We rent field machines to small farms, and customers keep asking for a spraying drone. I want us to build our own: a six-rotor machine that carries 10 litres (10 kg) of spray. Plan on 200 a year. A full tank should be down on the crop in under 8 minutes, on one battery charge, in a strip at least 4 m wide when it flies about 2 m up. It has to run on 12-cell, 44.4 V packs, because that's what our depot chargers take.

It travels in a van next to other kit, so folded it must fit in a 900 mm cube, and people must be able to open and fold it by hand with no tools. Opened out, nothing may stick out past 2.7 m, or it won't take off from our trailer deck. One person has to lift it, so 25 kg at most with packs in and the tank empty. Renters are rough: first-day pilots, hard landings on stubble, spray left to dry on everything, then a hose-down at the depot. When an arm or a leg gets bent, our people must be able to change it with ordinary hand keys and keep the rest.

I'd like the build cost under $4,000 including one set of packs. The shop that will make it is a small machining and sheet-metal outfit that buys in its motors and electronics. They can't work carbon laminate, and there is only money for a few cheap moulds or dies, nothing like a big injection tool. Tell me straight where it falls short.

**Design reasoning**

## What it has to lift, and for how long

I budget 18.5 kg with packs. With 10 kg of spray, take-off mass is 28.5 kg, or 280 N, so each rotor carries 46.6 N in hover. For hard landings I take 3 g.

Ten litres in under 8 minutes needs more than 1.25 l/min. Full hover takes about 4.05 kW. Two 8 Ah packs in parallel hold 2 × 8 × 44.4 = 710 Wh. Using 80% of that gives 710 × 0.8 / 4,050 = 8.4 minutes, even if the tank never got lighter.

## Rotor size against the 900 mm cube

The rotors are 720 mm across, on motors 789 mm from the centre. Neighbouring tips clear each other by 69 mm and the tips span 2,298 mm.

The 2.7 m limit would allow 850 mm rotors, which need less power. Their arms would be 130 mm longer, though, and the folding decides against them:

| Way to fold an arm | Result |
|---|---|
| Sideways round the hub | the pod ends about 650 mm from centre; the cube allows 450 |
| Upwards | over 1.3 m high |
| Down, beside the legs | pod hangs 603 mm below a pivot at 708 mm: fits |

With 850 mm rotors the folded pods would reach 130 mm lower. Just to keep them 5 mm off the floor, the machine would have to stand about 910 mm high, which misses the cube. A size between would fit, but it would use up the height that the folded pods need above stubble, and longer legs bend more easily. I keep 720 mm.

## Aluminium instead of carbon

The shop can't work laminate, and bought carbon plates and tubes would eat into the $4,000. The 25 kg limit leaves room for metal. The arm is a 38 × 0.9 mm 7075 tube. At full thrust (88 N), 495 mm out from the knuckle's mouth, it sees 43.6 N·m on a section modulus of 950 mm³, or 46 MPa. It bends about 2.8 mm.

The hub is a box: two 1.52 mm plates 48 mm apart, six arm roots at the corners and six folded channels between them. One plate would have to take the arm's moment in bending. Two take it as push and pull, about 1,000 N each.

## A fold that doesn't hang on its lock

The pivot sits 17 mm below the arm's axis. Lift presses the top of the knuckle against the root's face, so the sprung lock pin carries only the arm's own weight, at rest and in the jolt of a landing. At full thrust the moment is 88 N × 556 mm = 49 N·m. Over a 39 mm lever that is 1,250 N on the face, and about 22 MPa in the 6 mm pivot in double shear. A ramp on the knuckle lifts the pin as the arm comes up, so it locks by itself. Before folding, the blades are laid along the arms, with the two side rotors turned slightly to clear the nozzles.

## Booms that miss the arms

Nozzles under the motors would put liquid lines through the arm folds and beside the speed controllers. Separate booms avoid that. A straight boom stowed upright would stand about 1.23 m high, so each has an elbow 508 mm from its pivot.

Open, the nozzles lie 388 and 1,152 mm either side of centre, nearly evenly spaced. The hose loops past the elbow unbroken, so folding opens no joint. Upright, a boom is held by friction washers; level, it rests on a stop. A thumb nut closes the elbow.

## Drives and holding torques

| Axis | Needs | Has |
|---|---|---|
| Rotor, 2,700 rpm, 50 N lift | 2.0 N·m | 2.5 N·m rated |
| Rotor, 3,600 rpm, 88 N lift | 3.5 N·m, 40 V | 3.8 N·m peak, 44.4 V |
| Boom pivot, boom level and straight, its hose full | 0.43 kg × 9.81 × 0.47 m = 2.0 N·m | 2 × 600 N × 0.33 × 6.1 mm = 2.4 N·m |
| Pump | 1.4 l/min at 3 bar = 7 W | 0.1 N·m at 3,000 rpm = 31 W |

Each motor drives its propeller directly; a reducer would add wear and mass. Six rotors give 528 N at full speed, 1.9 times the weight. At 3,600 rpm a 48 g blade, with its mass about 160 mm out, pulls 1,100 N on its 8 mm pin. The pin is held at both ends, in hub and cap.

## Tank, batteries and balance

The tank's body hangs under the hub, its middle 5 mm ahead of the centre line. Liquid in the filler spout moves the full load's centre to roughly 10 mm, so balance shifts little as it empties. There are no baffles, so slosh is to be tested. Ten studs run in two channels and the tank slides out forwards for washing once its hose is uncoupled and two plungers are pulled. Its inside, 350 × 364 × 98 mm before corners and grooves, leaves air above 10 litres. The packs also go in from the front, into a tray between hub and tank.

## Legs that come apart

A welded frame would be scrapped with one bent leg, and the welds would soften the T6 tube. Instead, two bent hoops make four legs, and 18 identical cast tees tie legs, rails, brace and skids together. The tees are glued to the rails, brace and skids but only screwed to the legs.

At 3 g a leg takes 28.5 × 9.81 × 3 / 4 = 210 N. With 138 mm to the hub bolt, that is 29 N·m. At the bolt hole the tube sees about 113 MPa; it yields near 275. Landing on one skid doubles that to about 226 MPa, or 245 if the full machine comes out at 31 kg. A 1.5 mm wall would see about 327 MPa there and bend, so the hoops have 3 mm, with their feet bored out to 15 mm for the tees. A landing on one corner could put it all on one leg: 4 × 113 = 452 MPa, which bends it. The hoops need a stronger section, or feet that give, and the 3 g has to be worked out from a sink speed.

## Materials and processes

| Pieces | Material | Process and what it asks |
|---|---|---|
| Hub plates, prop cap | 6061-T6 | laser; flat outlines |
| Hub webs, battery tray, pod cover | 5052-H32 | laser, and brake where bent; inside radii |
| Roots, knuckles, pod cups, boom fittings | 6061-T6 | milled or turned; no dies at 200 a year |
| Shaft, blade pins | 303 stainless | turned; bearing seats ground |
| Arm tube | 7075-T6 | sawn, drilled |
| Hoops, rails, booms | 6061-T6 tube | sawn, drilled; hoops bent at 90 mm radius, feet bored |
| Tees | A380 | die cast; 3,600 a year share one die |
| Tank | HDPE | rotation moulded; low-cost mould, round corners |
| Canopy | ASA | vacuum formed; drafted sides |
| Tank channels | 6063-T6 | extruded; one constant section |

Bought: blades, stators, magnet rings, speed controllers, flight electronics, packs, pump, nozzles, plungers and stainless fasteners.

## Power, leads and hoses

Each pack has its own plug, cable pair and 150 A fuse. The two must be charged and plugged in as a set, or the fuller one surges into the other. Hover draws 91 A in all, so one pack can hover alone. Leads run from the board through root, knuckle and tube to a controller in each pod. Plus and minus run side by side to keep their field off the compass. The altimeter's lead goes down past the right of the tank to the brace, where it unplugs. Clear hoses go from sump to pump, and through a tee to both booms.

## Building and mending

Roots, webs, board and tray go on the lower plate, then the landing frame, then the arms. The upper plate closes the box; electronics, canopy, booms and tank follow. Propellers go on last.

To change an arm, unplug both packs, let down any boom beside it, take off the canopy and controller deck, unplug the leads through the hatch, pull the lock pin and undo the pivot. To change a hoop, take out the tank, uncouple the pump's hose to the booms, unplug the altimeter, take off the skids, undo the tee screws, slide the rails down off the legs and undo the hub bolts.

## Check against the brief

| Target | Verdict |
|---|---|
| 10 litres, 10 kg | met: 12.5 litres inside before corners and grooves; 528 N of thrust for 280 N |
| Under 8 min | 7.1 min at the pump's rating; hose loss to be tested |
| One charge | 8.4 min on paper, about 7.4 with the mass 2.5 kg over; to be tested |
| 4 m strip at 2 m | 110° fans cover more by geometry, 2 × (1.15 + 2 × tan 55°) = 8.0 m; drift to be tested |
| 44.4 V packs | met: 12 cells × 3.7 V |
| 900 mm cube | met: about 780 wide, 670 deep, 880 high |
| By hand, no tools | met on flat ground, with plungers, thumb nuts and straps. The folded pods hang 105 mm up; stubble taller than that may stop them swinging fully down, which stays open until customers tell us its height |
| 2.7 m open | met: 2,388 mm over the booms |
| 25 kg | met: 18.5 kg budget, up to 21 kg by estimate |
| Hard landings | met on paper at 3 g: 113 MPa on all four legs, and 245 on one skid at 31 kg, against 275; missed on one corner, at 452 even at 28.5 kg, until the hoops or feet are changed; to be tested, sideways too |
| Hose-down, dried spray | not shown: folded arms leave the roots' cable ways open towards the power board, and no seal for them or coating for the board is in the model yet; to be tested once they are |
| Arm or leg changed with keys | arm met; leg to be tested, as a badly bent one may jam in its tees |
| $4,000 | not costed; aluminium, one tee die and the rotation-moulded tank serve it, but every part must be priced before release |
| A few cheap moulds or dies | four needed, for tees, tank, canopy and channels; open until toolmakers quote |

Weak spots:

- **Mass.** Metal may put us 2.5 kg over budget. Hover then takes 304 N, at about 2,720 rpm, and the thrust margin drops to 1.7. Power rises with mass to the power 1.5, to about 4.6 kW. That leaves 7.4 minutes of hover, little more than the 7.1 of spraying, and one pack hovering alone has to give 104 A.
- **Long legs.** They hang the folded pods 105 mm up, clear of the skids. Legs 100 mm shorter would leave the pods 5 mm off the floor, in the stubble, and the two side pods less than 1 mm from the skids. But a sideways landing bends the longer legs more easily, and it tips the machine over sooner, for the weight sits 100 mm higher on skids still 420 mm apart. Both have to be tested.
- **Folded arms** would swing in the van, so a hook-and-loop strap ties each to the rail behind it. In flight the straps stay wound on their rails, and renters have to put them back there.
- **Pump.** Four nozzles at 0.35 l/min use all of its 1.4. If it gives less than 1.25, we need a larger one.
- **Fuses.** All motors at peak draw 120 A from each pack. With one pack out, a climb could blow a 100 A fuse and drop the machine, so both are 150 A, like the plugs. Full throttle would still pull 240 A through the one left, so the flight controller is set to climb at 1 m/s at most: 304 N × 1 m/s, at half efficiency, adds about 14 A to the 104 of hover. Stopping a descent draws more, so one-pack flight needs a current cap as well, with a current sensor that the model doesn't have yet. The leads' heating has to be tested. Peak thrust also fades as the packs run down.
- **Outer nozzles** sit under the rotor tips, where fine drops may be carried up. With the booms open, all four nozzle tips are 184 mm above the ground; the shorter legs would leave 84. Taller stubble can still hit them in a landing, which has to be tested.
- **Stiffness.** I expect the lowest frame mode near 13 Hz, well under the rotors' 45 Hz. The flight controller's tuning must respect it.
- **Height over the crop.** The barometer and satellite fix can't see the crop, and a first-day pilot would have to hold the 2 m by eye. So a radar altimeter looks down from under the brace, on its own port of the flight controller, at extra cost. How well it reads through spray and thin crop has to be tested. There is no camera.

The climb limit and the current cap are settings, which no drawing shows. I won't release a machine without them.

design.py (build123d, millimetres) builds the pieces and their assembly, and ends with product, the parts list, where each made piece names the folder of its shop programs. Its other words: bodies: what moves as one, the first standing still; joins: how the copies of a body hold; joints: a tree, each at 0 in the pose drawn; stops: copies that meet at the end of a range; cables: drawn only; order: each copy with the way it comes from, and how far; show: about six seconds of the product at work; carries: the load of its use; yearly: how many are made in a year; spec: the ratings, loads, sizes and flows of such a product; drives: what moves each axis; tools: tool points with their payload; balances: it walks, flies, swims or balances. Part 1 of 3:

FILE: design.py
"""Six-rotor crop sprayer, 10 litre class: arms locked out, spray booms folded upright."""

from functools import cache
from math import cos, hypot, pi, radians, sin, sqrt, tan

from build123d import *


# ---- Rotor layout
MOTOR_R, ROTOR_D, ARM_Z = 789, 720, 725
ARM_ANGLES = (0, 60, 120, 180, 240, 300)
ROTOR_ANGLES = (90, -30, 37, 100, -28, 32)
BLADE_SWINGS = (4, -14, 0, 0, 0, -6)
HANDS = (-1, 1, -1, 1, -1, 1)  # clockwise and anticlockwise, seen from above
LOCK_SIDES = (1, 1, 1, -1, 1, 1)  # the left arm's plunger faces aft, clear of the boom

# ---- Hub
PLATE_T, HUB_GAP, HUB_FLATS, HUB_CORNERS = 1.52, 48, 209.5, 225
HUB_FLOOR, HUB_ROOF = ARM_Z - HUB_GAP / 2, ARM_Z + HUB_GAP / 2
HUB_BOTTOM, HUB_TOP = HUB_FLOOR - PLATE_T, HUB_ROOF + PLATE_T
WEB_L, WEB_T, WEB_BEND, WEB_OUT, WEB_FLANGE = 160, 0.76, 0.8, 7, 15  # six channels close the hub into a box; out: from the spacers to their face
SPACER_D, SPACER_H, SPACER_TAP = 10, HUB_GAP - 2 * WEB_T, 11
HATCH = (136, 186, 12)  # the board lifts out here: width, length, corner
WINDOW_D, WINDOW_R = 48, 160  # over each arm's leads
GROMMET_D, GROMMETS = 20, ((-50, -146), (28, -146), (64, -136), (130, -75))  # two packs, pump, altimeter
BOARD, BOARD_Y, BOARD_T, BOARD_CORNER, BOARD_POST = (130, 180), -15, 1.6, 8, 10
BOARD_HOLES = [(x, BOARD_Y + y) for x in (-56, 56) for y in (-80, 80)]
SOCKET_R, PUMP_PLUG, CONVERTER_PLUG, SIGNAL_PLUG = 42, (30, 66), (-34, 66), (-2, 69)
TERMINAL, TERMINAL_Y, PLUS_X, MINUS_X = (13, 13, 8), -94, 8, 26  # each pack's plus and minus lie side by side, the two pairs mirrored
TERMINAL_PINS, TERMINAL_PITCH, TERMINAL_HOLE = 5, 2.54, 1.5  # pins in a row
FUSE_PITCH, FUSE_T, LUG_T, LUG_L = 30, 0.8, 1.2, 20  # MIDI fuses and M5 ring lugs
DECK, DECK_T, DAMPER = (172, 64), 2, (8, 12)
DECK_HOLES = [(x, y) for x in (-78, 78) for y in (-24, 24)]
MAST_AT, BEACON_AT, BEACON_HOLE = (0, 100), (0, 156), 9  # the compass stands aft, away from the main leads; the light's plug passes its hole
CONVERTER_AT, RECEIVER_AT, PUMP_DRIVER_AT = (108, -62), (-108, -62), (105, 42)
STUB_D, STUB_H, STUB_Y = 8, 36, 15  # the receiver's antenna stands upright under the canopy, clear of the plate

# ---- Canopy, measured on its inside
CANOPY_SHEET, CANOPY_WALL = 2, 1.5
RIM_FLATS, RIM_CORNERS, RIM_H, RIM_DRAFT, RIM_BLEND = 211.5, 232, 18, 4, 20
SHOULDER, SHOULDER_EDGE = ((10, 202, 221), (50, 187, 205), (66, 90, 98)), 8  # height, flats, corners
RIDGE = ((-205, 0), (-199, 19), (-176, 70), (-150, 105), (-110, 124), (-50, 127), (10, 117), (105, 88), (155, 67), (184, 47), (199, 19), (204, 0))  # y, height
RIDGE_FOOT, RIDGE_TOP, RIDGE_EDGE = (110, -5), (62, 135), 9  # half width, height
CANOPY_POST_R, CANOPY_POST_ANGLES, CANOPY_POST, CANOPY_HOLE = 204, (30, 150, 210, 330), 17, 4
CANOPY_Z = HUB_TOP + CANOPY_POST - RIM_H

# ---- Arm fold
ROOT_R, ROOT_L, ROOT_W, CHEEK_L, FOLD_PLAY = 227, 26, 60, 20, 0.3
ROOT_WINDOW = (44, 42, 8)  # cable way: width, height, corner
ROOT_HOLES, ROOT_TAP = [(x, y) for x in (-20, -8) for y in (-26, 26)], 8
KNUCKLE_W, KNUCKLE_SQUARE, KNUCKLE_L, SLEEVE_D, KNUCKLE_FLOOR, CABLE_BORE = 46, 20, 67, 44, 21, 26
FOLD_PIVOT, FOLD_LOCK, LOCK_PIN, LOCK_HOLE, LOCK_TRAVEL = (6, -17), (13, 15), 5, 5.3, 5  # x, z from the stop face on the arm's axis
RAMP_DEPTH, RAMP_ANGLE, RAMP_END, RAMP_TIP = 4.4, 30, 10, 1  # lifts the lock pin as the arm comes up; its cutter's tip runs outside the knuckle
FOLD_SHOULDER = ROOT_W + 0.2  # the pivot's nut seats on the bolt's shoulder, not on the cheeks
TUBE_D, TUBE_WALL, DOG_FROM_END = 38, 0.9, 22
BAND_FROM, BAND_L, BAND_T = 364, 216, 0.25

# ---- Pod; heights count from the arm's axis
POD_D, POD_WALL, POD_BOTTOM, POD_TOP, POD_DECK, POD_DECK_T = 94, 1.5, -27, 25, 20, 2.5
COLUMN_R, COLUMN_D, COLUMN_ANGLES, COLUMN_BLEND, COVER_TAP = 41, 10, (0, 142, 218), 8.5, 6
PHASE_HOLE, PHASE_R, PHASE_ANGLES = 11, 35, (90, 270)
COVER_D, COVER_T, DRAIN_D, DRAINS = 93, 1.52, 4, ((0, 36), (0, -36))
ESC, ESC_HOLES = (52, 36, 16), ((-20, 0), (20, 0))
BRACKET_END, BRACKET_FACE, COLLAR_L, COLLAR_D, NECK_D, FLANGE_D, FLANGE_H = 97, 52, 13, 52, 44, 66, 46
BRACKET_HOLES, BRACKET_SEAT = [(y, z) for y in (-25.5, 25.5) for z in (-14, 14)], 37.5
SLIT, PINCH_Y, PINCH_SEAT, PINCH_TAP = 2.4, 22.6, 6.5, 7.8  # the screw has thread to spare as the slit closes
TUBE_L = MOTOR_R - BRACKET_FACE - ROOT_R - KNUCKLE_FLOOR

# ---- Motor, an outrunner of 36 slots and 42 poles
BEARING_BORE, BEARING_D, BEARING_W = 10, 22, 6  # 6900 bearings
JOURNAL_D, BEARING_SEAT = BEARING_BORE - 0.012, BEARING_D - 0.008  # the shaft slides into its rings; the seats are M7
WAVE_WASHER = (10.2, 13.5, 0.5)  # as fitted under the bell: it preloads both bearings, the way that the lift pulls
BASE_D, BASE_T, BASE_PILOT, BASE_SPIGOT, BASE_PCD, TOWER_D, TOWER_H, STATOR_SEAT = 56, 5, 28, 2, 44, 30, 21, 7
STATOR_D, STATOR_H, SLOTS, POLES, AIR_GAP, RING_D, RING_H = 83, 14, 36, 42, 0.5, 90.6, 15
BELL_D, BELL_H, BELL_T, BELL_BOSS, BELL_BOSS_T, BELL_HUB = 93, 23, 2.5, 36, 7, 8
VENTS, VENT_R, VENT_W, VENT_ARC = 6, 36, 9, 30
SHAFT_HEAD, SHAFT_HEAD_H = 14, 3
BELL_Z = POD_DECK + TOWER_H + WAVE_WASHER[2] + BELL_HUB
SHAFT_L = BELL_Z - POD_DECK + BASE_SPIGOT  # the end screw seats on the shaft, so the wave washer alone sets the preload

# ---- Folding propeller
BLADE_PIVOT, BLADE_ROOT, BLADE_ROOT_T, BLADE_EDGE, BLADE_CONE, BLADE_CAMBER = 25, 19, 5, 0.9, 2, 0.09
HUB_T, CAP_T, HUB_ARM_W, POST_Y, POST_D = 6, 3.42, 20, 14, 12
PIVOT_D, PIVOT_WASHER, SPRING_GAP = 8, 1.6, 1.3  # each blade turns on a steel pin, between nylon washers that two disc springs press
PIN_HEAD, PIN_HEAD_H, PIN_SINK, PIN_TAP, CAP_BORE = 10, 1, 1.2, 7.5, PIVOT_D + 0.03  # the pin is pressed into the hub and located in the cap
BLADE_GAP = SPRING_GAP + BLADE_ROOT_T + 2 * PIVOT_WASHER
BLADE_Z = HUB_T + SPRING_GAP + PIVOT_WASHER + BLADE_ROOT_T / 2
BLADE_L = ROTOR_D / 2 - BLADE_PIVOT
# Distance from the pivot, leading edge, trailing edge, pitch angle, thickness. A pair lifts 50 N at 2700 rpm and 88 N at 3600.
BLADE_ROWS = ((11, 9, -9, 0, 4.6), (24, 11, -11, 6, 4.6), (42, 18, -19, 17, 4.6), (66, 24, -29, 21, 4.5), (96, 26, -32, 19, 4.4), (140, 25, -29, 15, 4),
              (200, 22, -24, 11.5, 3.4), (260, 18, -19, 9, 2.7), (302, 13, -14, 7.5, 2.1), (324, 8, -10, 7, 1.6), (BLADE_L, 2, -5, 7, 1.2))
BLADE_FOLD = (-112, 112)

# ---- Landing frame
LEG_X, LEG_Y, LEG_D, LEG_WALL, HOOP_WALL, HOOP_Z, HOOP_R, SKID_L = 210, 178, 18, 1.5, 3, 685, 90, 636
CROSS_Z, UPPER_Z, LOWER_Z, BRACE_Y = 513, 390, 280, 48
TEE_D, TEE_L, TEE_NECK, TEE_SHOULDER, TEE_SPIGOT, TEE_WEB, TEE_SEAT, TEE_BOLT, TEE_LEAD = 23, 28, 20, 22, 20, 15.5, 10.7, 10, 0.75
TEE_SLIT, TEE_PLAY = 1.6, 0.2  # the ring is slit on its inboard side, and its screw shuts it on the tube at 1.2 N m
GLUE, TUBE_PLAY, BORE_PLAY = 0.1, 0.3, 0.4  # drawn tube strays 0.15 outside and more in its bore
SKID_Z = TEE_D / 2
SADDLE_X, SADDLE_D, SADDLE_RIM = 72, 16, 5
SLEEVE_WALL = 0.85

# ---- Battery tray and pump
TRAY_W, TRAY_L, TRAY_H, TRAY_T, TRAY_BEND, TRAY_LIP = 172, 244, 117, 1.21, 1.5, 18
TRAY_BACK_W, TRAY_BACK_Y, TRAY_SCREW = 160, TRAY_L / 2 + TRAY_BEND, 11  # the back wall braces the tray sideways
TRAY_SIDE_HOLES = [(side * (TRAY_W / 2 + TRAY_SCREW), y) for side in (-1, 1) for y in (-100, 100)]
TRAY_BACK_HOLES = [(x, TRAY_BACK_Y + TRAY_SCREW) for x in (-68, 68)]
TRAY_HOLES = TRAY_SIDE_HOLES + TRAY_BACK_HOLES
TRAY_BACK_WINDOWS = (((-68, -100), (-12, -100), (-68, -28)), ((68, -100), (12, -100), (68, -28)), ((0, -92), (58, -18), (-58, -18)))  # x, z
TRAY_WINDOWS = (((-102, -94), (-18, -94), (-102, -22)), ((102, -94), (18, -94), (102, -22)), ((0, -84), (74, -22), (-74, -22)))  # y, z
PACK, PACK_Y, PAD_T, STRAP_W, STRAP_T, STRAP_YS = (74, 195, 65), -8, 5, 20, 1.5, (-55, 50)
TRIM_L, TRIM_LEG, TRIM_WALL = 160, 5, 1.2  # rubber over the floor's front edge, which the packs' leads cross
TRAY_FLOOR = HUB_BOTTOM - TRAY_H
PACK_Z = TRAY_FLOOR + TRAY_T + PAD_T
PUMP_Y, PUMP_DROP, PUMP_D, PUMP_L = -115, 29, 50, 130
PUMP_HOLES = [(x, y) for x in (-22, 22) for y in (-88, -22)]
PLUG_XS, PLUG_Y, PLUG_Z = (-68, 42, 96), -160, 544

# ---- Tank; heights count from its top
TANK_Z, TANK_W, TANK_FRONT, TANK_BACK, TANK_H, TANK_WALL, TANK_CORNER, TANK_EDGE = 497, 356, -190, 180, 104, 3, 25, 12
SUMP_Y, SUMP_TOP, SUMP_NECK, SUMP_CONE, SUMP_DEPTH, OUTLET_BORE = -15, 70, 30, 194, 218, 16
FILLER_Y, FILLER_D, FILLER_TOP, FILLER_BORE, SPOUT_TOP, SPOUT_TIP, SPOUT_ROOT = -310, 58, 4, 44, -19, -42, -78
NECK_PITCH, NECK_THREAD, NECK_TURNS, NECK_START, NECK_PLAY = 5, 2, 2, 5.5, 0.6  # moulded threads on both necks
SPOUT_W, GROOVE_W, GROOVE_DEPTH, TANK_BLEND = 76, 30, 10, 2
RECESS_X, RECESS_W, RECESS_H, RECESS_DEPTH, RECESS_Z = 80, 44, 66, 6, -54
SLIDE_X, SLIDE_L, SLIDE_W, SLIDE_ROOM, SLIDE_WALL, SLIDE_LIP = 70, 392, 26, 7, 1.6, 2  # two channels on the frame
SLIDE_SLOT, SLIDE_FLARE, SLIDE_H = 10.5, 18, SLIDE_LIP + SLIDE_ROOM + SLIDE_WALL  # the slot lets the tank swell in the sun
STUD_YS, STUD_D, STUD_NECK, STUD_NECK_H, STUD_H, STUD_SEAT = range(-150, 151, 75), 20, 8, 4, 10, 7.6  # five a side run in the channels
HANGER_D, STOP_D, TANK_PIN, TANK_PIN_TRAVEL, TANK_PLUNGER_HOLE = 16, 5, 6, 6.5, 8.3
CRUSH_SLEEVE = (4.3, 6, 16)  # bore, outside, length: a hanger's nut clamps one wall of its rail through it
CRUSH_Z = CROSS_Z - sqrt((LEG_D / 2 - LEG_WALL) ** 2 - (CRUSH_SLEEVE[1] / 2) ** 2)
STUD_Z = TANK_Z - GROOVE_DEPTH + 1
SLIDE_Z = STUD_Z + STUD_NECK_H - SLIDE_LIP
SLIDE_TOP = SLIDE_Z + SLIDE_H
SLIDE_STOP_Y, SLIDE_LOCK_Y = STUD_YS[-1] + (STUD_D + STOP_D) / 2, STUD_YS[-1] - (STUD_D + TANK_PIN) / 2 - 0.5  # the last stud lies between the two

# ---- Spray booms
BOOM_Y, BOOM_OFFSET, BOOM_D, BOOM_WALL, INNER_L, OUTER_L = -BRACE_Y, 30, 22, 1, 508, 442
BOOM_LEANS, ELBOW_ANGLES, ELBOW_SHUT = (2, 0), (19, 12), 12  # right, left
CLEVIS_HALF, CLEVIS_EAR, TONGUE_T, TONGUE_R, BOOM_COLLAR_D, BOOM_COLLAR_L, BOOM_SPIGOT, BOOM_BORE = 13, 6, 10, 10, 26, 16, 24, 14
BOOM_WASHER, BOOM_SPRING_GAP = (6.4, 18, 1.6), 1.56  # two disc springs press 600 N on two fibre washers: 2.4 N m
CLEVIS_GAP, CLEVIS_PLAY, CLEVIS_HEAD = TONGUE_T + 2 * BOOM_WASHER[2], BOOM_WASHER[2] + 0.3, 10.3  # the bolt's head passes one ear and bears on a steel washer
ELBOW_X, ELBOW_TAIL, ELBOW_W, ELBOW_T, ELBOW_EYE, LATCH_X, LATCH_SLOT = 21, 23, 24, 11, 5, -17.5, 5.4
LATCH_SWING, LATCH_PIN, LATCH_L = (-1.5, 210), 4, 30  # stowed along the outer tube
INNER_NOZZLE, OUTER_NOZZLE = 360, 404  # from the elbow
HOSE_D, HOSE_ANGLE, HOSE_SLOT, SLOT_FROM_ELBOW, SLOT_FROM_NOZZLE = 6, 65, (32, 8), 55, 52  # the tubes are dry: a hose runs in them and loops past the elbow
HOSE_BOWS = ((-65, 28), (BRACE_Y - 12, 44))  # slack for letting a boom down: y of its feed hose under the tank, and how far beside its clevis
HOSE_LOOP = (5, 23, -6)  # slack for opening an elbow: where the loop passes each flange
INNER_TUBE_L, OUTER_TUBE_L = INNER_L - ELBOW_T - CLEVIS_HALF - BOOM_COLLAR_L, OUTER_L - ELBOW_T

# ---- Screws, by thread size
PITCH = {3: 0.5, 4: 0.7, 5: 0.8, 6: 1, 8: 1}
CLEAR = {3: 3.4, 4: 4.5, 5: 5.5}
X, Y, Z = Vector(1, 0, 0), Vector(0, 1, 0), Vector(0, 0, 1)
UP, DOWN = (Align.CENTER, Align.CENTER, Align.MIN), (Align.CENTER, Align.CENTER, Align.MAX)


def polar(r, angle):
    return r * cos(radians(angle)), r * sin(radians(angle))


def facing(at, way):
    """A place at a point, with its z along way."""
    return Location(Plane(at, z_dir=way))


def rod(at, way, d, length, mode=Mode.ADD):
    with Locations(facing(at, way)):
        Cylinder(d / 2, length, align=UP, mode=mode)


def hole(at, way, d, depth):
    rod(at, way, d, depth, Mode.SUBTRACT)


def tapped(at, way, d, depth):
    """A blind thread, drilled three pitches deeper."""
    hole(at, way, d, depth)
    hole(at, way, d - PITCH[d], depth + 3 * PITCH[d])


def lead_in(at, way, d, size=0.5):
    with Locations(facing(at, way)):
        Cone(d / 2 + size, d / 2 - 0.1, size + 0.1, align=UP, mode=Mode.SUBTRACT)


def chamfered(points):
    """Points (r, z); a third number chamfers that corner."""
    out = []
    for k, (r, z, *size) in enumerate(points):
        for near in (points[k - 1], points[(k + 1) % len(points)]) if size else ():
            step = size[0] / hypot(near[0] - r, near[1] - z)
            out.append((r + (near[0] - r) * step, z + (near[1] - z) * step))
        out += [] if size else [(r, z)]
    return out


def half_section(points, plane=Plane.XZ):
    with BuildSketch(plane) as section:
        Polygon(*chamfered(points), align=None)
    return section.sketch


def hexagon(flats, corners):
    """A hexagon with its corners, where the arms are, cut off."""
    half = (flats - corners * cos(radians(30))) / sin(radians(30))
    return [tuple(Vector(corners, side * half).rotate(Axis.Z, angle))[:2] for angle in ARM_ANGLES for side in (-1, 1)]


def creases(part):
    """The edges where two faces meet at an angle."""
    sides = {}
    for face in part.faces():
        for edge in face.edges():
            sides.setdefault(edge, []).append(face)
    return [e for e, f in sides.items() if len(f) == 2 and f[0].normal_at(e @ 0.5).get_angle(f[1].normal_at(e @ 0.5)) > 10]


def tube(d, wall, length):
    with BuildPart() as part:
        with BuildSketch():
            Circle(d / 2)
            Circle(d / 2 - wall, mode=Mode.SUBTRACT)
        extrude(amount=length)
    return part.part


# ================================================================ Hub

ROOT_SCREWS = [tuple(Vector(ROOT_R + x, y).rotate(Axis.Z, a))[:2] for a in ARM_ANGLES for x, y in ROOT_HOLES]
SADDLES = [(x, y) for y in (-LEG_Y, LEG_Y) for x in (-SADDLE_X, SADDLE_X)]
WEB_ANGLES = (0, 180, 60, 120, 240, 300)  # the first two stand over the hoops, whose bolts go into their spacers
SPACERS = [tuple(Vector(x, LEG_Y).rotate(Axis.Z, a))[:2] for a in WEB_ANGLES for x in (-SADDLE_X, SADDLE_X)]
CANOPY_POSTS = [polar(CANOPY_POST_R, a) for a in CANOPY_POST_ANGLES]
LOWER_HOLES = {CLEAR[3]: BOARD_HOLES, CLEAR[4]: ROOT_SCREWS + TRAY_HOLES, CLEAR[5]: SPACERS, BEACON_HOLE: [BEACON_AT], GROMMET_D: GROMMETS}
UPPER_HOLES = {CLEAR[3]: CANOPY_POSTS + DECK_HOLES, CLEAR[4]: ROOT_SCREWS + [MAST_AT], CLEAR[5]: SPACERS, WINDOW_D: [polar(WINDOW_R, a) for a in ARM_ANGLES]}


def hub_plate(holes, hatch=None):
    with BuildPart() as plate:
        with BuildSketch() as outline:
            Polygon(*hexagon(HUB_FLATS, HUB_CORNERS), align=None)
            fillet(outline.vertices(), 6)
            if hatch:
                with Locations((0, BOARD_Y)):
                    RectangleRounded(*hatch, mode=Mode.SUBTRACT)
            for d, places in holes.items():
                with Locations(*places):
                    Circle(d / 2, mode=Mode.SUBTRACT)
        extrude(amount=PLATE_T)
    return plate.part


def make_lower_plate():
    return hub_plate(LOWER_HOLES)


def make_upper_plate():
    return hub_plate(UPPER_HOLES, HATCH)


def make_hub_web():
    """A channel along x between two arm roots: it takes the shear between the plates and keeps the spray out."""
    with BuildPart() as web:
        with BuildSketch(Plane.YZ) as section:
            for skin, mode in ((0, Mode.ADD), (WEB_T, Mode.SUBTRACT)):
                with Locations((WEB_OUT - skin, 0)):
                    RectangleRounded(2 * WEB_FLANGE, HUB_GAP - 2 * skin, WEB_BEND + WEB_T - skin, align=(Align.MAX, Align.CENTER), mode=mode)
            with Locations((WEB_OUT - WEB_FLANGE, 0)):
                Rectangle(2 * WEB_FLANGE, 2 * HUB_GAP, align=(Align.MAX, Align.CENTER), mode=Mode.SUBTRACT)
        extrude(section.sketch, WEB_L / 2, both=True)
        for x in (-SADDLE_X, SADDLE_X):
            hole((x, 0, -HUB_GAP / 2), Z, CLEAR[5], HUB_GAP)
    return web.part


def make_spacer():
    with BuildPart() as spacer:
        Cylinder(SPACER_D / 2, SPACER_H, align=UP)
        tapped((0, 0, 0), Z, 5, SPACER_TAP)
        tapped((0, 0, SPACER_H), -Z, 5, SPACER_TAP)
    return spacer.part


def make_controller_deck():
    with BuildPart() as deck:
        with BuildSketch():
            RectangleRounded(*DECK, 8)
            with Locations(*DECK_HOLES):
                Circle(CLEAR[3] / 2, mode=Mode.SUBTRACT)
        extrude(amount=DECK_T)
    return deck.part


PLUS_TERMINALS, MINUS_TERMINALS = ([(side * x, TERMINAL_Y) for side in (-1, 1)] for x in (PLUS_X, MINUS_X))
FUSED_TERMINALS = [(x, y + FUSE_PITCH) for x, y in PLUS_TERMINALS]
TERMINALS = PLUS_TERMINALS + MINUS_TERMINALS + FUSED_TERMINALS


def make_power_board():
    with BuildPart() as board:
        with BuildSketch() as outline:
            with Locations((0, BOARD_Y)):
                Rectangle(*BOARD)
            chamfer(outline.vertices(), BOARD_CORNER)
            with Locations(*BOARD_HOLES):
                Circle(3.2 / 2, mode=Mode.SUBTRACT)
            with PolarLocations(SOCKET_R, 6), GridLocations(0, 7.2, 1, 2):  # the pins of an XT60 socket
                Circle(4.5 / 2, mode=Mode.SUBTRACT)
            with Locations(*TERMINALS), GridLocations(TERMINAL_PITCH, TERMINAL_PITCH, TERMINAL_PINS, TERMINAL_PINS):
                Circle(TERMINAL_HOLE / 2, mode=Mode.SUBTRACT)
        extrude(amount=BOARD_T)
    return board.part


@cache
def canopy_form(skin):
    """All that lies under the canopy's inside, grown by skin."""
    with BuildPart() as ridge:
        with BuildSketch(Plane.YZ):
            with BuildLine():
                crown = Edge.make_spline([Vector(p) for p in RIDGE])
                grown = [Vector(p) + (crown % crown.param_at_point(p)).rotate(Axis.Z, 90) * skin for p in RIDGE]
                Spline(*grown)
                Line(grown[-1], grown[0])
            make_face()
        extrude(amount=RIDGE_FOOT[0] + 10, both=True)
        with BuildSketch(Plane.XZ):
            (foot, low), (top, high) = RIDGE_FOOT, RIDGE_TOP
            side = skin * hypot(1, (foot - top) / (high - low))
            Polygon((-foot - side, low), (foot + side, low), (top + side, high), (-top - side, high), align=None)
        extrude(amount=RIM_CORNERS, both=True, mode=Mode.INTERSECT)
        fillet([e for e in ridge.edges() if e.length > 2 * RIM_FLATS], RIDGE_EDGE + skin)
        split(bisect_by=Plane.XY.offset(RIM_H - 4))
    with BuildPart() as shoulders:
        for (height, flats, corners), (out, up) in zip(SHOULDER, ((1.12, 0), (0.66, 0.89), (0, 1.02))):
            with BuildSketch(Plane.XY.offset(height + up * skin)) as level:
                Polygon(*hexagon(flats + out * skin, corners + out * skin), align=None)
                fillet(level.vertices(), RIM_BLEND + out * skin)
        loft(ruled=True)
        fillet(shoulders.edges().filter_by_position(Axis.Z, SHOULDER[1][0] - 1, SHOULDER[1][0] + 3), SHOULDER_EDGE + skin)
    with BuildPart() as form:
        with BuildSketch() as rim:
            Polygon(*hexagon(RIM_FLATS + skin, RIM_CORNERS + skin), align=None)
            fillet(rim.vertices(), RIM_BLEND + skin)
        extrude(amount=RIM_H + skin, taper=RIM_DRAFT)
        fillet(form.edges().group_by(Axis.Z)[-1], 2 + skin)
        add(shoulders.part)
        add(ridge.part)
    return form.part


def make_canopy():
    with BuildPart() as canopy:
        add(canopy_form(CANOPY_WALL))
        add(canopy_form(0), mode=Mode.SUBTRACT)
        for x, y in CANOPY_POSTS:
            hole((x, y, RIM_H - 1), Z, CANOPY_HOLE, CANOPY_WALL + 2)
    return canopy.part


# ================================================================ Arms

def make_arm_root():
    """The block between the plates; x = 0 is the face that takes the lift."""
    with BuildPart() as root:
        with BuildSketch(Plane.XZ) as side:
            with Locations(((CHEEK_L - ROOT_L) / 2, 0)):
                Rectangle(ROOT_L + CHEEK_L, HUB_GAP)
            fillet(side.vertices().group_by(Axis.X)[-1], 4)
        extrude(amount=ROOT_W / 2, both=True)
        Box(CHEEK_L, KNUCKLE_W + FOLD_PLAY, HUB_GAP, align=(Align.MIN, Align.CENTER, Align.CENTER), mode=Mode.SUBTRACT)
        with BuildSketch(Plane.YZ):
            RectangleRounded(*ROOT_WINDOW)
        extrude(amount=-ROOT_L, mode=Mode.SUBTRACT)
        for x, y in ROOT_HOLES:
            tapped((x, y, HUB_GAP / 2), -Z, 4, ROOT_TAP)
            tapped((x, y, -HUB_GAP / 2), Z, 4, ROOT_TAP)
        hole((FOLD_PIVOT[0], -ROOT_W / 2, FOLD_PIVOT[1]), Y, 6.1, ROOT_W)
        hole((FOLD_LOCK[0], -ROOT_W / 2, FOLD_LOCK[1]), Y, 8, ROOT_W)  # M8 x 1 for the plunger, in either cheek
    return root.part


KNUCKLE_OUTSIDE = [(SLEEVE_D / 2, KNUCKLE_SQUARE), (SLEEVE_D / 2, KNUCKLE_L, 1)]
KNUCKLE_INSIDE = [((TUBE_D + TUBE_PLAY) / 2, KNUCKLE_L, 0.5), ((TUBE_D + TUBE_PLAY) / 2, KNUCKLE_FLOOR), (CABLE_BORE / 2, KNUCKLE_FLOOR, 1), (CABLE_BORE / 2, 0)]
ALONG_X = Plane((0, 0, 0), x_dir=Y, z_dir=-Z)  # half sections (r, x) of what is turned about x
KNUCKLE_DOG = KNUCKLE_FLOOR + DOG_FROM_END
RAMP_Y, RAMP_R = KNUCKLE_W / 2 + RAMP_TIP, RAMP_DEPTH + RAMP_TIP
RAMP_L = RAMP_R / tan(radians(RAMP_ANGLE))


def make_arm_knuckle():
    with BuildPart() as knuckle:
        with BuildSketch(Plane.XZ) as side:
            Rectangle(KNUCKLE_SQUARE, KNUCKLE_W, align=(Align.MIN, Align.CENTER))
            fillet(side.vertices().group_by(Axis.X)[0].sort_by(Axis.Y)[0], FOLD_PIVOT[0])
        extrude(amount=KNUCKLE_W / 2, both=True)
        hole((0, 0, 0), X, CABLE_BORE, KNUCKLE_SQUARE)
        lead_in((0, 0, 0), X, CABLE_BORE, 1)  # the leads bend over this edge
        revolve(half_section(KNUCKLE_OUTSIDE + KNUCKLE_INSIDE[:-1] + [(CABLE_BORE / 2, KNUCKLE_SQUARE)], ALONG_X), Axis.X)
        hole((FOLD_PIVOT[0], -KNUCKLE_W / 2, FOLD_PIVOT[1]), Y, 6.1, KNUCKLE_W)
        for side in (-1, 1):
            hole((FOLD_LOCK[0], side * KNUCKLE_W / 2, FOLD_LOCK[1]), -side * Y, LOCK_HOLE, LOCK_TRAVEL)
            with BuildSketch(Plane.XY.offset(RAMP_END)):
                Polygon((0, side * RAMP_Y - RAMP_R), (RAMP_L, side * RAMP_Y), (0, side * RAMP_Y + RAMP_R), align=None)
            extrude(amount=KNUCKLE_W / 2, mode=Mode.SUBTRACT)
            with Locations(facing((0, side * RAMP_Y, RAMP_END), X)):
                Cone(RAMP_R, 0, RAMP_L, align=UP, mode=Mode.SUBTRACT)
        hole((KNUCKLE_DOG, 0, -SLEEVE_D / 2), Z, 3, 5)  # M3 dog screw that clocks the tube
    return knuckle.part


def make_arm_tube():
    with BuildPart() as arm:
        with BuildSketch(Plane.YZ):
            Circle(TUBE_D / 2)
            Circle(TUBE_D / 2 - TUBE_WALL, mode=Mode.SUBTRACT)
        extrude(amount=TUBE_L)
        for x in (DOG_FROM_END, TUBE_L - DOG_FROM_END):
            hole((x, 0, 0), -Z, 3.1, TUBE_D)
    return arm.part


def make_arm_band():
    """The white film sleeve on each of the two side arms."""
    return tube(TUBE_D + GLUE + 2 * BAND_T, BAND_T, BAND_L)


BRACKET_HORN, BRACKET_BORE = 33, TUBE_D + 0.2
BRACKET_OUTSIDE = [(COLLAR_D / 2, -BRACKET_END, 1), (COLLAR_D / 2, COLLAR_L - BRACKET_END), (NECK_D / 2, COLLAR_L - BRACKET_END), (NECK_D / 2, -BRACKET_FACE),
                   (FLANGE_D / 2, -BRACKET_FACE), (FLANGE_D / 2, -BRACKET_HORN)]
BRACKET_INSIDE = [(CABLE_BORE / 2, -BRACKET_HORN), (CABLE_BORE / 2, -BRACKET_FACE, 1), (BRACKET_BORE / 2, -BRACKET_FACE), (BRACKET_BORE / 2, -BRACKET_END, 0.5)]
PINCH_X, BRACKET_DOG, SLIT_L = COLLAR_L / 2 - BRACKET_END, -BRACKET_FACE - DOG_FROM_END, 42


def make_pod_bracket():
    """A slit collar for the tube on a saddle for the pod, whose axis is z."""
    with BuildPart() as bracket:
        revolve(half_section(BRACKET_OUTSIDE + BRACKET_INSIDE, ALONG_X), Axis.X)
        Cylinder(POD_D / 2, FLANGE_D, mode=Mode.SUBTRACT)
        with Locations((-BRACKET_FACE, 0, (FLANGE_H + FLANGE_D) / 2), (-BRACKET_FACE, 0, -(FLANGE_H + FLANGE_D) / 2)):
            Box(BRACKET_FACE, FLANGE_D, FLANGE_D, align=(Align.MIN, Align.CENTER, Align.CENTER), mode=Mode.SUBTRACT)
        for y, z in BRACKET_HOLES:
            hole((-BRACKET_FACE, y, z), X, CLEAR[3], BRACKET_FACE)
        with BuildSketch(Plane.XZ):
            with Locations((-BRACKET_END, 0)):
                SlotOverall(2 * SLIT_L, SLIT)
        extrude(amount=-COLLAR_D, mode=Mode.SUBTRACT)
        hole((PINCH_X, PINCH_Y, PINCH_SEAT), Z, 6, COLLAR_D)
        hole((PINCH_X, PINCH_Y, 0), Z, CLEAR[3], COLLAR_D)
        hole((PINCH_X, PINCH_Y, 0), -Z, 3, PINCH_TAP)
        hole((PINCH_X, PINCH_Y, 0), -Z, 2.5, PINCH_TAP + 0.9)
        hole((BRACKET_DOG, 0, -NECK_D / 2), Z, 3, 4)  # M3 dog screw that keeps the motor upright
    return bracket.part


COLUMNS = [polar(COLUMN_R, a) for a in COLUMN_ANGLES]
BASE_HOLES = [polar(BASE_PCD / 2, 45 + 90 * k) for k in range(4)]
PHASE_HOLES = [polar(PHASE_R, a) for a in PHASE_ANGLES]
POD_CEILING = POD_DECK - POD_DECK_T
POD_SECTION = [(POD_D / 2, POD_BOTTOM, 0.5), (POD_D / 2, POD_TOP, 0.3), (POD_D / 2 - POD_WALL, POD_TOP), (POD_D / 2 - POD_WALL, POD_DECK),
               (BASE_PILOT / 2, POD_DECK, 0.3), (BASE_PILOT / 2, POD_BOTTOM)]


def pod_room():
    """The room for the speed controller, between three screw columns."""
    with BuildSketch(Plane.XY.offset(POD_BOTTOM)) as room:
        Circle(POD_D / 2 - POD_WALL)
        with Locations(*COLUMNS):
            Circle(COLUMN_D / 2, mode=Mode.SUBTRACT)
        fillet([v for v in room.vertices() if hypot(v.X, v.Y) > COLUMN_R and min(hypot(v.X - x, v.Y - y) for x, y in COLUMNS) < COLUMN_D], COLUMN_BLEND)
    return room.sketch


def make_pod_cup():
    with BuildPart() as cup:
        revolve(half_section(POD_SECTION), Axis.Z)
        extrude(pod_room(), POD_CEILING - POD_BOTTOM, dir=Z, mode=Mode.SUBTRACT)
        for x, y in COLUMNS:
            tapped((x, y, POD_BOTTOM), Z, 3, COVER_TAP + 1.5)
        for d, places in ((CLEAR[4], BASE_HOLES), (PHASE_HOLE, PHASE_HOLES)):
            for x, y in places:
                hole((x, y, POD_CEILING), Z, d, POD_DECK_T)
        hole((0, 0, 0), -X, CABLE_BORE, POD_D)
        for y, z in BRACKET_HOLES:
            hole((-BRACKET_SEAT, y, z), -X, 5, POD_D)  # a flat for the drill to start on
            hole((0, y, z), -X, 3, POD_D)
    return cup.part


def make_pod_cover():
    with BuildPart() as cover:
        with BuildSketch():
            Circle(COVER_D / 2)
            with Locations(*COLUMNS, *ESC_HOLES):
                Circle(CLEAR[3] / 2, mode=Mode.SUBTRACT)
            with Locations(*DRAINS):
                Circle(DRAIN_D / 2, mode=Mode.SUBTRACT)
        extrude(amount=COVER_T)
    return cover.part


# ================================================================ Motor and propeller

BASE_OUTSIDE = [(BASE_PILOT / 2 - 0.02, -BASE_SPIGOT, 0.3), (BASE_PILOT / 2 - 0.02, 0), (BASE_D / 2, 0, 0.3), (BASE_D / 2, BASE_T, 0.3), (TOWER_D / 2 + 2, BASE_T),
                (TOWER_D / 2 + 2, STATOR_SEAT), (TOWER_D / 2 - 0.025, STATOR_SEAT), (TOWER_D / 2 - 0.025, TOWER_H, 0.5)]
BASE_INSIDE = [(BEARING_SEAT / 2, TOWER_H, 0.3), (BEARING_SEAT / 2, TOWER_H - BEARING_W), (BEARING_D / 2 - 1.5, TOWER_H - BEARING_W),
               (BEARING_D / 2 - 1.5, BEARING_W - BASE_SPIGOT), (BEARING_SEAT / 2, BEARING_W - BASE_SPIGOT), (BEARING_SEAT / 2, -BASE_SPIGOT, 0.3)]


def make_motor_base():
    with BuildPart() as base:
        revolve(half_section(BASE_OUTSIDE + BASE_INSIDE), Axis.Z)
        for x, y in BASE_HOLES:
            hole((x, y, 0), Z, 4, BASE_T)
    return base.part


SHAFT_SECTION = [(0, -SHAFT_L), (JOURNAL_D / 2, -SHAFT_L, 0.3), (JOURNAL_D / 2, -BELL_HUB), (BEARING_BORE / 2 + 0.015, -BELL_HUB), (BEARING_BORE / 2 + 0.015, 0),
                 (SHAFT_HEAD / 2 - 0.025, 0), (SHAFT_HEAD / 2 - 0.025, SHAFT_HEAD_H, 0.5), (0, SHAFT_HEAD_H)]
SHAFT_TAP = 9


def make_motor_shaft():
    """Its head takes the lift from the bell and centres the propeller."""
    with BuildPart() as shaft:
        revolve(half_section(SHAFT_SECTION), Axis.Z)
        tapped((0, 0, -SHAFT_L), Z, 4, SHAFT_TAP)
    return shaft.part


RING_SEAT = -BELL_HUB
BELL_SECTION = [(BEARING_BORE / 2, 0, 0.5), (BELL_D / 2, 0, 1), (BELL_D / 2, -BELL_H), (RING_D / 2, -BELL_H, 0.3), (RING_D / 2, RING_SEAT), (RING_D / 2 - 1.3, RING_SEAT),
                (RING_D / 2 - 1.3, -BELL_T), (BELL_BOSS / 2, -BELL_T), (BELL_BOSS / 2, -BELL_BOSS_T), (6.75, -BELL_BOSS_T), (6.75, -BELL_HUB), (BEARING_BORE / 2, -BELL_HUB)]


def make_motor_bell():
    # With its magnets and shaft in, the bell is balanced to G2.5 by putty under its top, which is not drawn
    with BuildPart() as bell:
        revolve(half_section(BELL_SECTION), Axis.Z)
        with BuildSketch():
            for k in range(VENTS):
                SlotArc(Edge.make_circle(VENT_R, start_angle=k * 360 / VENTS - VENT_ARC / 2, end_angle=k * 360 / VENTS + VENT_ARC / 2), VENT_W)
        extrude(amount=-BELL_T, mode=Mode.SUBTRACT)
        for y in (-POST_Y, POST_Y):
            hole((0, y, 0), -Z, 4, BELL_BOSS_T)
    return bell.part


def hub_outline():
    with BuildSketch() as outline:
        SlotCenterToCenter(2 * BLADE_PIVOT, HUB_ARM_W)
        SlotCenterToCenter(2 * POST_Y, POST_D, rotation=90)
        fillet([v for v in outline.vertices() if abs(v.X) < POST_D and abs(v.Y) < POST_Y - 1], 3.5)
    return outline.sketch


def make_prop_hub():
    with BuildPart() as hub:
        extrude(hub_outline(), HUB_T)
        for y in (-POST_Y, POST_Y):
            rod((0, y, HUB_T), Z, POST_D - 1, BLADE_GAP)
            hole((0, y, 0), Z, CLEAR[4], HUB_T + BLADE_GAP)
        for x in (-BLADE_PIVOT, BLADE_PIVOT):
            hole((x, 0, 0), Z, PIVOT_D, HUB_T)
            hole((x, 0, 0), Z, PIN_HEAD + 0.5, PIN_SINK)
        hole((0, 0, 0), Z, SHAFT_HEAD, HUB_T)
        lead_in((0, 0, 0), Z, SHAFT_HEAD)
    return hub.part


def make_prop_cap():
    with BuildPart() as cap:
        extrude(hub_outline(), CAP_T)
        for y in (-POST_Y, POST_Y):
            hole((0, y, 0), Z, CLEAR[4], CAP_T)
        for x in (-BLADE_PIVOT, BLADE_PIVOT):
            hole((x, 0, 0), Z, CAP_BORE, CAP_T)
        hole((0, 0, 0), Z, 9, CAP_T)
    return cap.part


PIN_TOP = HUB_T + BLADE_GAP + CAP_T
PIN_SECTION = [(0, PIN_SINK - PIN_HEAD_H), (PIN_HEAD / 2, PIN_SINK - PIN_HEAD_H), (PIN_HEAD / 2, PIN_SINK), (PIVOT_D / 2 + 0.015, PIN_SINK), (PIVOT_D / 2 + 0.015, HUB_T - 0.5),
               (PIVOT_D / 2 - 0.005, HUB_T), (PIVOT_D / 2 - 0.005, PIN_TOP, 0.3), (0, PIN_TOP)]


def make_blade_pin():
    """It carries a blade's 1100 N in double shear, between hub and cap."""
    with BuildPart() as pin:
        revolve(half_section(PIN_SECTION), Axis.Z)
        tapped((0, 0, PIN_TOP), -Z, 5, PIN_TAP)
    return pin.part


def blade_line(row, side):
    """Points from the leading to the trailing edge on the back (1) or the face (-1) of a section."""
    x, lead, trail, pitch, thick = row
    points, rise = [], max(x - BLADE_ROWS[1][0], 0) * tan(radians(BLADE_CONE))
    for u in (0, 0.04, 0.12, 0.25, 0.4, 0.6, 0.8, 1):
        y = lead + (trail - lead) * u
        camber = (lead - trail - BLADE_ROOT + 1) * BLADE_CAMBER * 4 * u * (1 - u) if lead - trail > BLADE_ROOT else 0
        half = BLADE_EDGE / 2 + (thick - BLADE_EDGE) / 2 * sin(pi * u ** 0.65)
        points.append(Vector(x, y, rise + y * tan(radians(pitch)) + camber + side * half))
    return points


@cache
def blade():
    sections = []
    for row in BLADE_ROWS:
        back, face = blade_line(row, 1), blade_line(row, -1)
        curves = [Edge.make_spline(points, parameters=list(range(len(points)))) for points in (back, face[::-1])]
        sections.append(Face(Wire([curves[0], Edge.make_line(back[-1], face[-1]), curves[1], Edge.make_line(face[0], back[0])])))
    with BuildPart() as part:
        loft(sections)
        with BuildSketch():
            SlotCenterPoint((3, 0), (6, 0), BLADE_ROOT)
            Circle((PIVOT_D + 0.1) / 2, mode=Mode.SUBTRACT)
        extrude(amount=BLADE_ROOT_T / 2, both=True)
    return part.part


def make_blade_ccw():
    return blade()


def make_blade_cw():
    with BuildPart() as part:
        add(mirror(blade(), Plane.XZ, mode=Mode.PRIVATE))
    return part.part


# ================================================================ Landing frame

LEG_FOOT = SKID_Z + TEE_SHOULDER
HOOP_HOLES = [*(((side * LEG_X, 0, CROSS_Z), X) for side in (-1, 1)), *(((side * LEG_X, 0, z), Y) for side in (-1, 1) for z in (UPPER_Z, LOWER_Z, LEG_FOOT + TEE_BOLT))]


def make_hoop():
    """Two legs bent from one tube."""
    with BuildPart() as hoop:
        with BuildLine(Plane.XZ) as path:
            FilletPolyline((-LEG_X, LEG_FOOT), (-LEG_X, HOOP_Z), (LEG_X, HOOP_Z), (LEG_X, LEG_FOOT), radius=HOOP_R)
        with BuildSketch(Plane.XY.offset(LEG_FOOT)):
            with Locations((-LEG_X, 0)):
                Circle(LEG_D / 2)
                Circle(LEG_D / 2 - HOOP_WALL, mode=Mode.SUBTRACT)
        sweep(path=path.line)
        for x in (-LEG_X, LEG_X):
            hole((x, 0, LEG_FOOT), Z, LEG_D - 2 * LEG_WALL, TEE_SPIGOT + 1)  # the feet are bored out for the skids' tees
        for at, way in HOOP_HOLES:
            hole(Vector(at) - way * LEG_D, way, CLEAR[4], 2 * LEG_D)
        for x in (-SADDLE_X, SADDLE_X):
            hole((x, 0, HOOP_Z - LEG_D), Z, CLEAR[5], 2 * LEG_D)
    return hoop.part


SADDLE_H = HUB_BOTTOM - HOOP_Z
SADDLE_SECTION = [(CLEAR[5] / 2, SADDLE_RIM), (SADDLE_D / 2, SADDLE_RIM), (SADDLE_D / 2, SADDLE_H, 0.5), (CLEAR[5] / 2, SADDLE_H)]


def make_saddle():
    """A washer hollowed to the hoop, whose axis is x."""
    with BuildPart() as saddle:
        revolve(half_section(SADDLE_SECTION), Axis.Z)
        hole((-SADDLE_D, 0, 0), X, LEG_D, 2 * SADDLE_D)
    return saddle.part


TEE_END, TEE_CORE, TEE_BORE = TEE_SHOULDER + TEE_SPIGOT, (8, 10), LEG_D + TEE_PLAY


def tee_blank():
    """A ring about z with a cored spigot along x, as it is cast, less its bore."""
    with BuildPart() as tee:
        Cylinder(TEE_D / 2, TEE_L)
        spigot = LEG_D / 2 - LEG_WALL - BORE_PLAY / 2
        revolve(half_section([(0, 0), (TEE_NECK / 2, 0), (TEE_NECK / 2, TEE_SHOULDER), (spigot, TEE_SHOULDER), (spigot, TEE_END, 0.6), (TEE_CORE[1] / 2, TEE_END),
                              (TEE_CORE[0] / 2, TEE_WEB), (0, TEE_WEB)], ALONG_X), Axis.X)
    return tee.part


def make_tee():
    with BuildPart() as tee:
        add(tee_blank())
        Cylinder(TEE_BORE / 2, TEE_L, mode=Mode.SUBTRACT)
        for side in (-1, 1):
            lead_in((0, 0, side * TEE_L / 2), -side * Z, TEE_BORE, TEE_LEAD)
        hole((TEE_SHOULDER + TEE_BOLT, 0, -TEE_L / 2), Z, CLEAR[4], TEE_L)  # bolts a skid to its leg; in a rail it keys the glue
        hole((0, 0, 0), -X, CLEAR[4], TEE_D)
        hole((-TEE_SEAT, 0, 0), -X, 8, TEE_D)
        hole((0, 0, 0), X, 4, TEE_WEB + 1)
        Box(TEE_SLIT, TEE_D, TEE_L, align=(Align.CENTER, Align.MIN, Align.CENTER), mode=Mode.SUBTRACT)
    return tee.part


CROSS_L, SIDE_L = 2 * (LEG_X - TEE_SHOULDER), 2 * (LEG_Y - TEE_SHOULDER)
LEG_SLEEVE_L = CROSS_Z - UPPER_Z - TEE_L


def rail(length, holes=()):
    """A frame tube along z, about its middle, drilled along x."""
    with BuildPart() as part:
        with Locations((0, 0, -length / 2)):
            add(tube(LEG_D, LEG_WALL, length))
        for z in holes:
            hole((-LEG_D, 0, z), X, CLEAR[4], 2 * LEG_D)
    return part.part


def make_skid():
    return rail(SKID_L)


def make_cross_rail():
    with BuildPart() as cross:
        add(rail(CROSS_L, (-SLIDE_X, SLIDE_X)))
        for z in (-SLIDE_X, SLIDE_X):
            hole((0, 0, z), X, CRUSH_SLEEVE[1] + 0.1, LEG_D)
    return cross.part


def make_upper_rail():
    return rail(SIDE_L)


def make_lower_rail():
    return rail(SIDE_L, (BOOM_Y, BRACE_Y))


def make_brace():
    return rail(CROSS_L)


def make_leg_sleeve():
    """A grip that also spaces two tees."""
    return tube(LEG_D + TUBE_PLAY + 2 * SLEEVE_WALL, SLEEVE_WALL, LEG_SLEEVE_L)


# ================================================================ Battery tray

STRAP_X = PACK[0] + 0.5
STRAP_SLOTS, STRAP_SLOT = [(side * (STRAP_X + 1), y) for side in (-1, 1) for y in STRAP_YS], (STRAP_W + 6, 4)


def make_battery_tray():
    """A hat section with a back wall, under the lower plate; z = 0 is the top of its lips. The packs go in from the front."""
    wall = TRAY_W / 2
    with BuildPart() as tray:
        with BuildSketch(Plane.XZ) as section:
            half = [(wall + TRAY_T, -TRAY_H), (wall + TRAY_T, -TRAY_T), (wall + TRAY_LIP, -TRAY_T), (wall + TRAY_LIP, 0), (wall, 0), (wall, TRAY_T - TRAY_H)]
            Polygon(*half, *[(-x, z) for x, z in half[::-1]], align=None)
            for corners, radius in (((half[1], half[5]), TRAY_BEND), ((half[0], half[4]), TRAY_BEND + TRAY_T)):
                fillet([v for v in section.vertices() if any(hypot(abs(v.X) - x, v.Y - z) < 0.01 for x, z in corners)], radius)
        extrude(amount=TRAY_L / 2, both=True)
        extrude(tray_windows(TRAY_WINDOWS, Plane.YZ), TRAY_W, both=True, mode=Mode.SUBTRACT)
        with BuildSketch(Plane.YZ) as section:
            y = TRAY_BACK_Y
            back = [(y + TRAY_T, -TRAY_H), (y + TRAY_T, -TRAY_T), (y + TRAY_LIP, -TRAY_T), (y + TRAY_LIP, 0), (y, 0), (y, TRAY_T - TRAY_H)]
            Polygon(*back, (y - 5, TRAY_T - TRAY_H), (y - 5, -TRAY_H), align=None)
            for corners, radius in (((back[1], back[5]), TRAY_BEND), ((back[0], back[4]), TRAY_BEND + TRAY_T)):
                fillet([v for v in section.vertices() if any(hypot(v.X - x, v.Y - z) < 0.01 for x, z in corners)], radius)
        extrude(amount=TRAY_BACK_W / 2, both=True)
        extrude(tray_windows(TRAY_BACK_WINDOWS, Plane.XZ), TRAY_L, dir=Y, mode=Mode.SUBTRACT)
        with BuildSketch(Plane.XY.offset(-TRAY_H)):
            with Locations(*STRAP_SLOTS):
                SlotOverall(*STRAP_SLOT, rotation=90)
            with Locations(*PUMP_HOLES):
                Circle(CLEAR[3] / 2)
        extrude(amount=TRAY_T, mode=Mode.SUBTRACT)
        for x, y in TRAY_HOLES:
            hole((x, y, 0), -Z, CLEAR[4], TRAY_T)
    return tray.part


def tray_windows(triangles, plane):
    with BuildSketch(plane) as windows:
        for corners in triangles:
            Polygon(*corners, align=None)
        fillet(windows.vertices(), 6)
    return windows.sketch


def make_battery_pad():
    with BuildPart() as pad:
        with BuildSketch():
            with Locations((0, PACK_Y)):
                RectangleRounded(2 * PACK[0] - 8, PACK[1], 6)
            with Locations(*PUMP_HOLES):
                Circle(4, mode=Mode.SUBTRACT)
        extrude(amount=PAD_T)
    return pad.part


# ================================================================ Tank

RIVET_NUTS = [(side * SLIDE_X, y) for side in (-1, 1) for y in STUD_YS]

@cache
def tank_form(skin):
    """All that lies within the tank's outside, shrunk by skin."""
    middle, length = (TANK_FRONT + TANK_BACK) / 2, TANK_BACK - TANK_FRONT
    with BuildPart() as shell:
        with BuildSketch(Plane.XY.offset(-skin)):
            with Locations((0, middle)):
                RectangleRounded(TANK_W - 2 * skin, length - 2 * skin, TANK_CORNER - skin)
        extrude(amount=-SUMP_DEPTH)
        floor = half_section([(0, 1), (300, 1), (300, 9 - TANK_H + skin), (0, -14 - TANK_H + skin)])
        revolve(Pos(0, SUMP_Y) * floor, Axis((0, SUMP_Y, 0), Z), mode=Mode.INTERSECT)  # the floor falls to the sump
        fillet(creases(shell.part), TANK_EDGE - skin)
        with BuildSketch(Plane.XZ) as grooves:
            low, high = GROOVE_W / 2 + 0.62 * skin, GROOVE_W / 2 + 7.5 + 1.12 * skin
            with Locations((-SLIDE_X, 0), (SLIDE_X, 0)):
                Polygon((-low, -GROOVE_DEPTH - skin), (low, -GROOVE_DEPTH - skin), (high, 5), (-high, 5), align=None)
            fillet(grooves.vertices().group_by(Axis.Y)[0], 3 + skin)
        extrude(amount=length, both=True, mode=Mode.SUBTRACT)
        fillet(creases(shell.part), 6 - skin)
        for x in (-RECESS_X, RECESS_X):  # finger grips in the front
            with BuildSketch(Plane.XZ.offset(-TANK_FRONT - skin)):
                with Locations((x, RECESS_Z)):
                    RectangleRounded(RECESS_W + 0.83 * skin, RECESS_H + 0.83 * skin, 14 + 0.41 * skin)
            extrude(amount=-RECESS_DEPTH, taper=45, mode=Mode.SUBTRACT)
    with BuildPart() as spout:
        with BuildSketch(Plane.XY.offset(SPOUT_TOP - skin)):
            SlotCenterPoint((0, (FILLER_Y + TANK_FRONT + 40) / 2), (0, FILLER_Y), SPOUT_W - 2 * skin)
        extrude(amount=-TANK_H)
        tip = Vector(0, FILLER_Y - FILLER_D / 2, SPOUT_TIP)
        split(bisect_by=Plane(tip, z_dir=X.cross(Vector(0, TANK_FRONT, SPOUT_ROOT) - tip)).offset(skin))
        fillet(spout.edges().group_by(Axis.Z)[-1], 4 - skin)
        fillet(creases(spout.part), 14 - skin)
    with BuildPart() as form:
        add(shell.part)
        add(spout.part)
        neck, sump = FILLER_D / 2 - skin, SUMP_NECK / 2 - skin
        with BuildSketch(Plane.XZ.offset(-FILLER_Y)) as filler:
            Polygon((0, SPOUT_TOP - 12), (neck, SPOUT_TOP - 12), (neck, FILLER_TOP - skin), (0, FILLER_TOP - skin), align=None)
            fillet(filler.vertices().group_by(Axis.X)[-1].sort_by(Axis.Y)[-1], 4 - skin)
        revolve(axis=Axis((0, FILLER_Y, 0), Z))
        with BuildSketch(Plane.XZ.offset(-SUMP_Y)) as funnel:
            Polygon((0, skin - SUMP_DEPTH), (sump, skin - SUMP_DEPTH), (sump, 0.27 * skin - SUMP_CONE), (SUMP_TOP - 1.16 * skin, -TANK_H), (0, -TANK_H), align=None)
            corners = funnel.vertices().filter_by(lambda v: abs(v.X - sump) < 0.01).sort_by(Axis.Y)
            fillet(corners[0], 4 - skin)
        revolve(axis=Axis((0, SUMP_Y, 0), Z))
        seams = [e for e in creases(form.part) if abs(e.center().X) < RECESS_X - RECESS_W / 2 - 2 or e.center().Y > TANK_FRONT + 30]
        fillet(seams, TANK_BLEND + skin)
    return form.part


def neck_thread(d, z, inside=False):
    """The ridge on a neck of d, rising from z; inside, the ridge of its cap, half a turn lower."""
    root, way = (d / 2 + NECK_THREAD + NECK_PLAY, -1) if inside else (d / 2, 1)
    low = z - NECK_PITCH / 2 * inside
    with BuildPart() as ridge:
        with BuildLine() as path:
            Helix(NECK_PITCH, NECK_TURNS * NECK_PITCH, root, center=(0, 0, low))
        with BuildSketch(Plane.XZ):
            Polygon(*[(root + way * out, low + up) for out, up in ((-0.5, -1.7), (NECK_THREAD, -0.7), (NECK_THREAD, 0.7), (-0.5, 1.7))[::way]], align=None)
        sweep(path=path.line, is_frenet=True)
    return ridge.part


FILLER_THREAD_Z, OUTLET_THREAD_Z = -NECK_START - NECK_TURNS * NECK_PITCH, NECK_START + 0.5  # from the mouth of each neck


@cache
def tank_outside():
    with BuildPart() as outside:
        add(tank_form(0))
        add(Pos(0, FILLER_Y, FILLER_TOP) * neck_thread(FILLER_D, FILLER_THREAD_Z))
        add(Pos(0, SUMP_Y, -SUMP_DEPTH) * Rot(0, 0, 90) * neck_thread(SUMP_NECK, OUTLET_THREAD_Z))
    return outside.part


def make_tank():
    with BuildPart() as tank:
        add(tank_outside())
        add(tank_form(TANK_WALL), mode=Mode.SUBTRACT)
        hole((0, FILLER_Y, FILLER_TOP), -Z, FILLER_BORE, TANK_WALL + 1)
        hole((0, SUMP_Y, -SUMP_DEPTH), Z, OUTLET_BORE, TANK_WALL + 1)
        for x, y in RIVET_NUTS:
            hole((x, y, -GROOVE_DEPTH), -Z, 6, TANK_WALL + 1)
    return tank.part


STUD_SECTION = [(4.3 / 2, 0), (STUD_NECK / 2, 0), (STUD_NECK / 2, STUD_NECK_H), (STUD_D / 2 - 2.5, STUD_NECK_H), (STUD_D / 2, STUD_NECK_H + 2), (STUD_D / 2, STUD_NECK_H + 3),
                (4.8, STUD_H), (4, STUD_H), (4, STUD_SEAT), (4.3 / 2, STUD_SEAT)]


def make_tank_stud():
    """Coned above and below, its head finds the channel from 2 too low or 3 too high."""
    with BuildPart() as stud:
        revolve(half_section(STUD_SECTION), Axis.Z)
    return stud.part


SLIDE_HOLES = ((-LEG_Y, 4), (LEG_Y, 4), (SLIDE_STOP_Y, STOP_D), (SLIDE_LOCK_Y, TANK_PLUNGER_HOLE))  # y, diameter: all take clinched parts
SLIDE_MOUTH = [(SLIDE_W / 2 - SLIDE_WALL, -SLIDE_L / 2), (SLIDE_SLOT / 2, SLIDE_FLARE - SLIDE_L / 2)]


def slide_outline():
    outer, inner, lip, roof = SLIDE_W / 2, SLIDE_W / 2 - SLIDE_WALL, SLIDE_SLOT / 2, SLIDE_H - SLIDE_WALL
    half = [(inner, roof), (inner, SLIDE_LIP), (lip, SLIDE_LIP), (lip, 0), (outer, 0), (outer, SLIDE_H)]
    return half + [(-x, z) for x, z in half[::-1]]


def make_tank_slide():
    """A lipped channel along y, open below and flared in front, in which the tank's studs run."""
    with BuildPart() as slide:
        with BuildSketch(Plane.XZ):
            Polygon(*slide_outline(), align=None)
        extrude(amount=SLIDE_L / 2, both=True)
        with BuildSketch():
            Polygon(*SLIDE_MOUTH, *[(-x, y) for x, y in SLIDE_MOUTH[::-1]], align=None)
        extrude(amount=SLIDE_LIP, mode=Mode.SUBTRACT)
        for y, d in SLIDE_HOLES:
            hole((0, y, SLIDE_H), -Z, d, SLIDE_WALL)
    return slide.part


HANGER_H = CROSS_Z - SLIDE_TOP
HANGER_SECTION = [(CLEAR[4] / 2, -SADDLE_RIM), (HANGER_D / 2, -SADDLE_RIM), (HANGER_D / 2, -HANGER_H, 0.5), (CLEAR[4] / 2, -HANGER_H)]


def make_hanger():
    """A seat between a channel and the cross rail, whose axis is x."""
    with BuildPart() as hanger:
        revolve(half_section(HANGER_SECTION), Axis.Z)
        hole((-HANGER_D, 0, 0), X, LEG_D, 2 * HANGER_D)
    return hanger.part


# ================================================================ Spray booms

CLEVIS_W, CLEVIS_FROM, CLEVIS_BORE = CLEVIS_GAP + 2 * CLEVIS_EAR, BOOM_OFFSET - TONGUE_R - 1.5, LEG_D + TUBE_PLAY
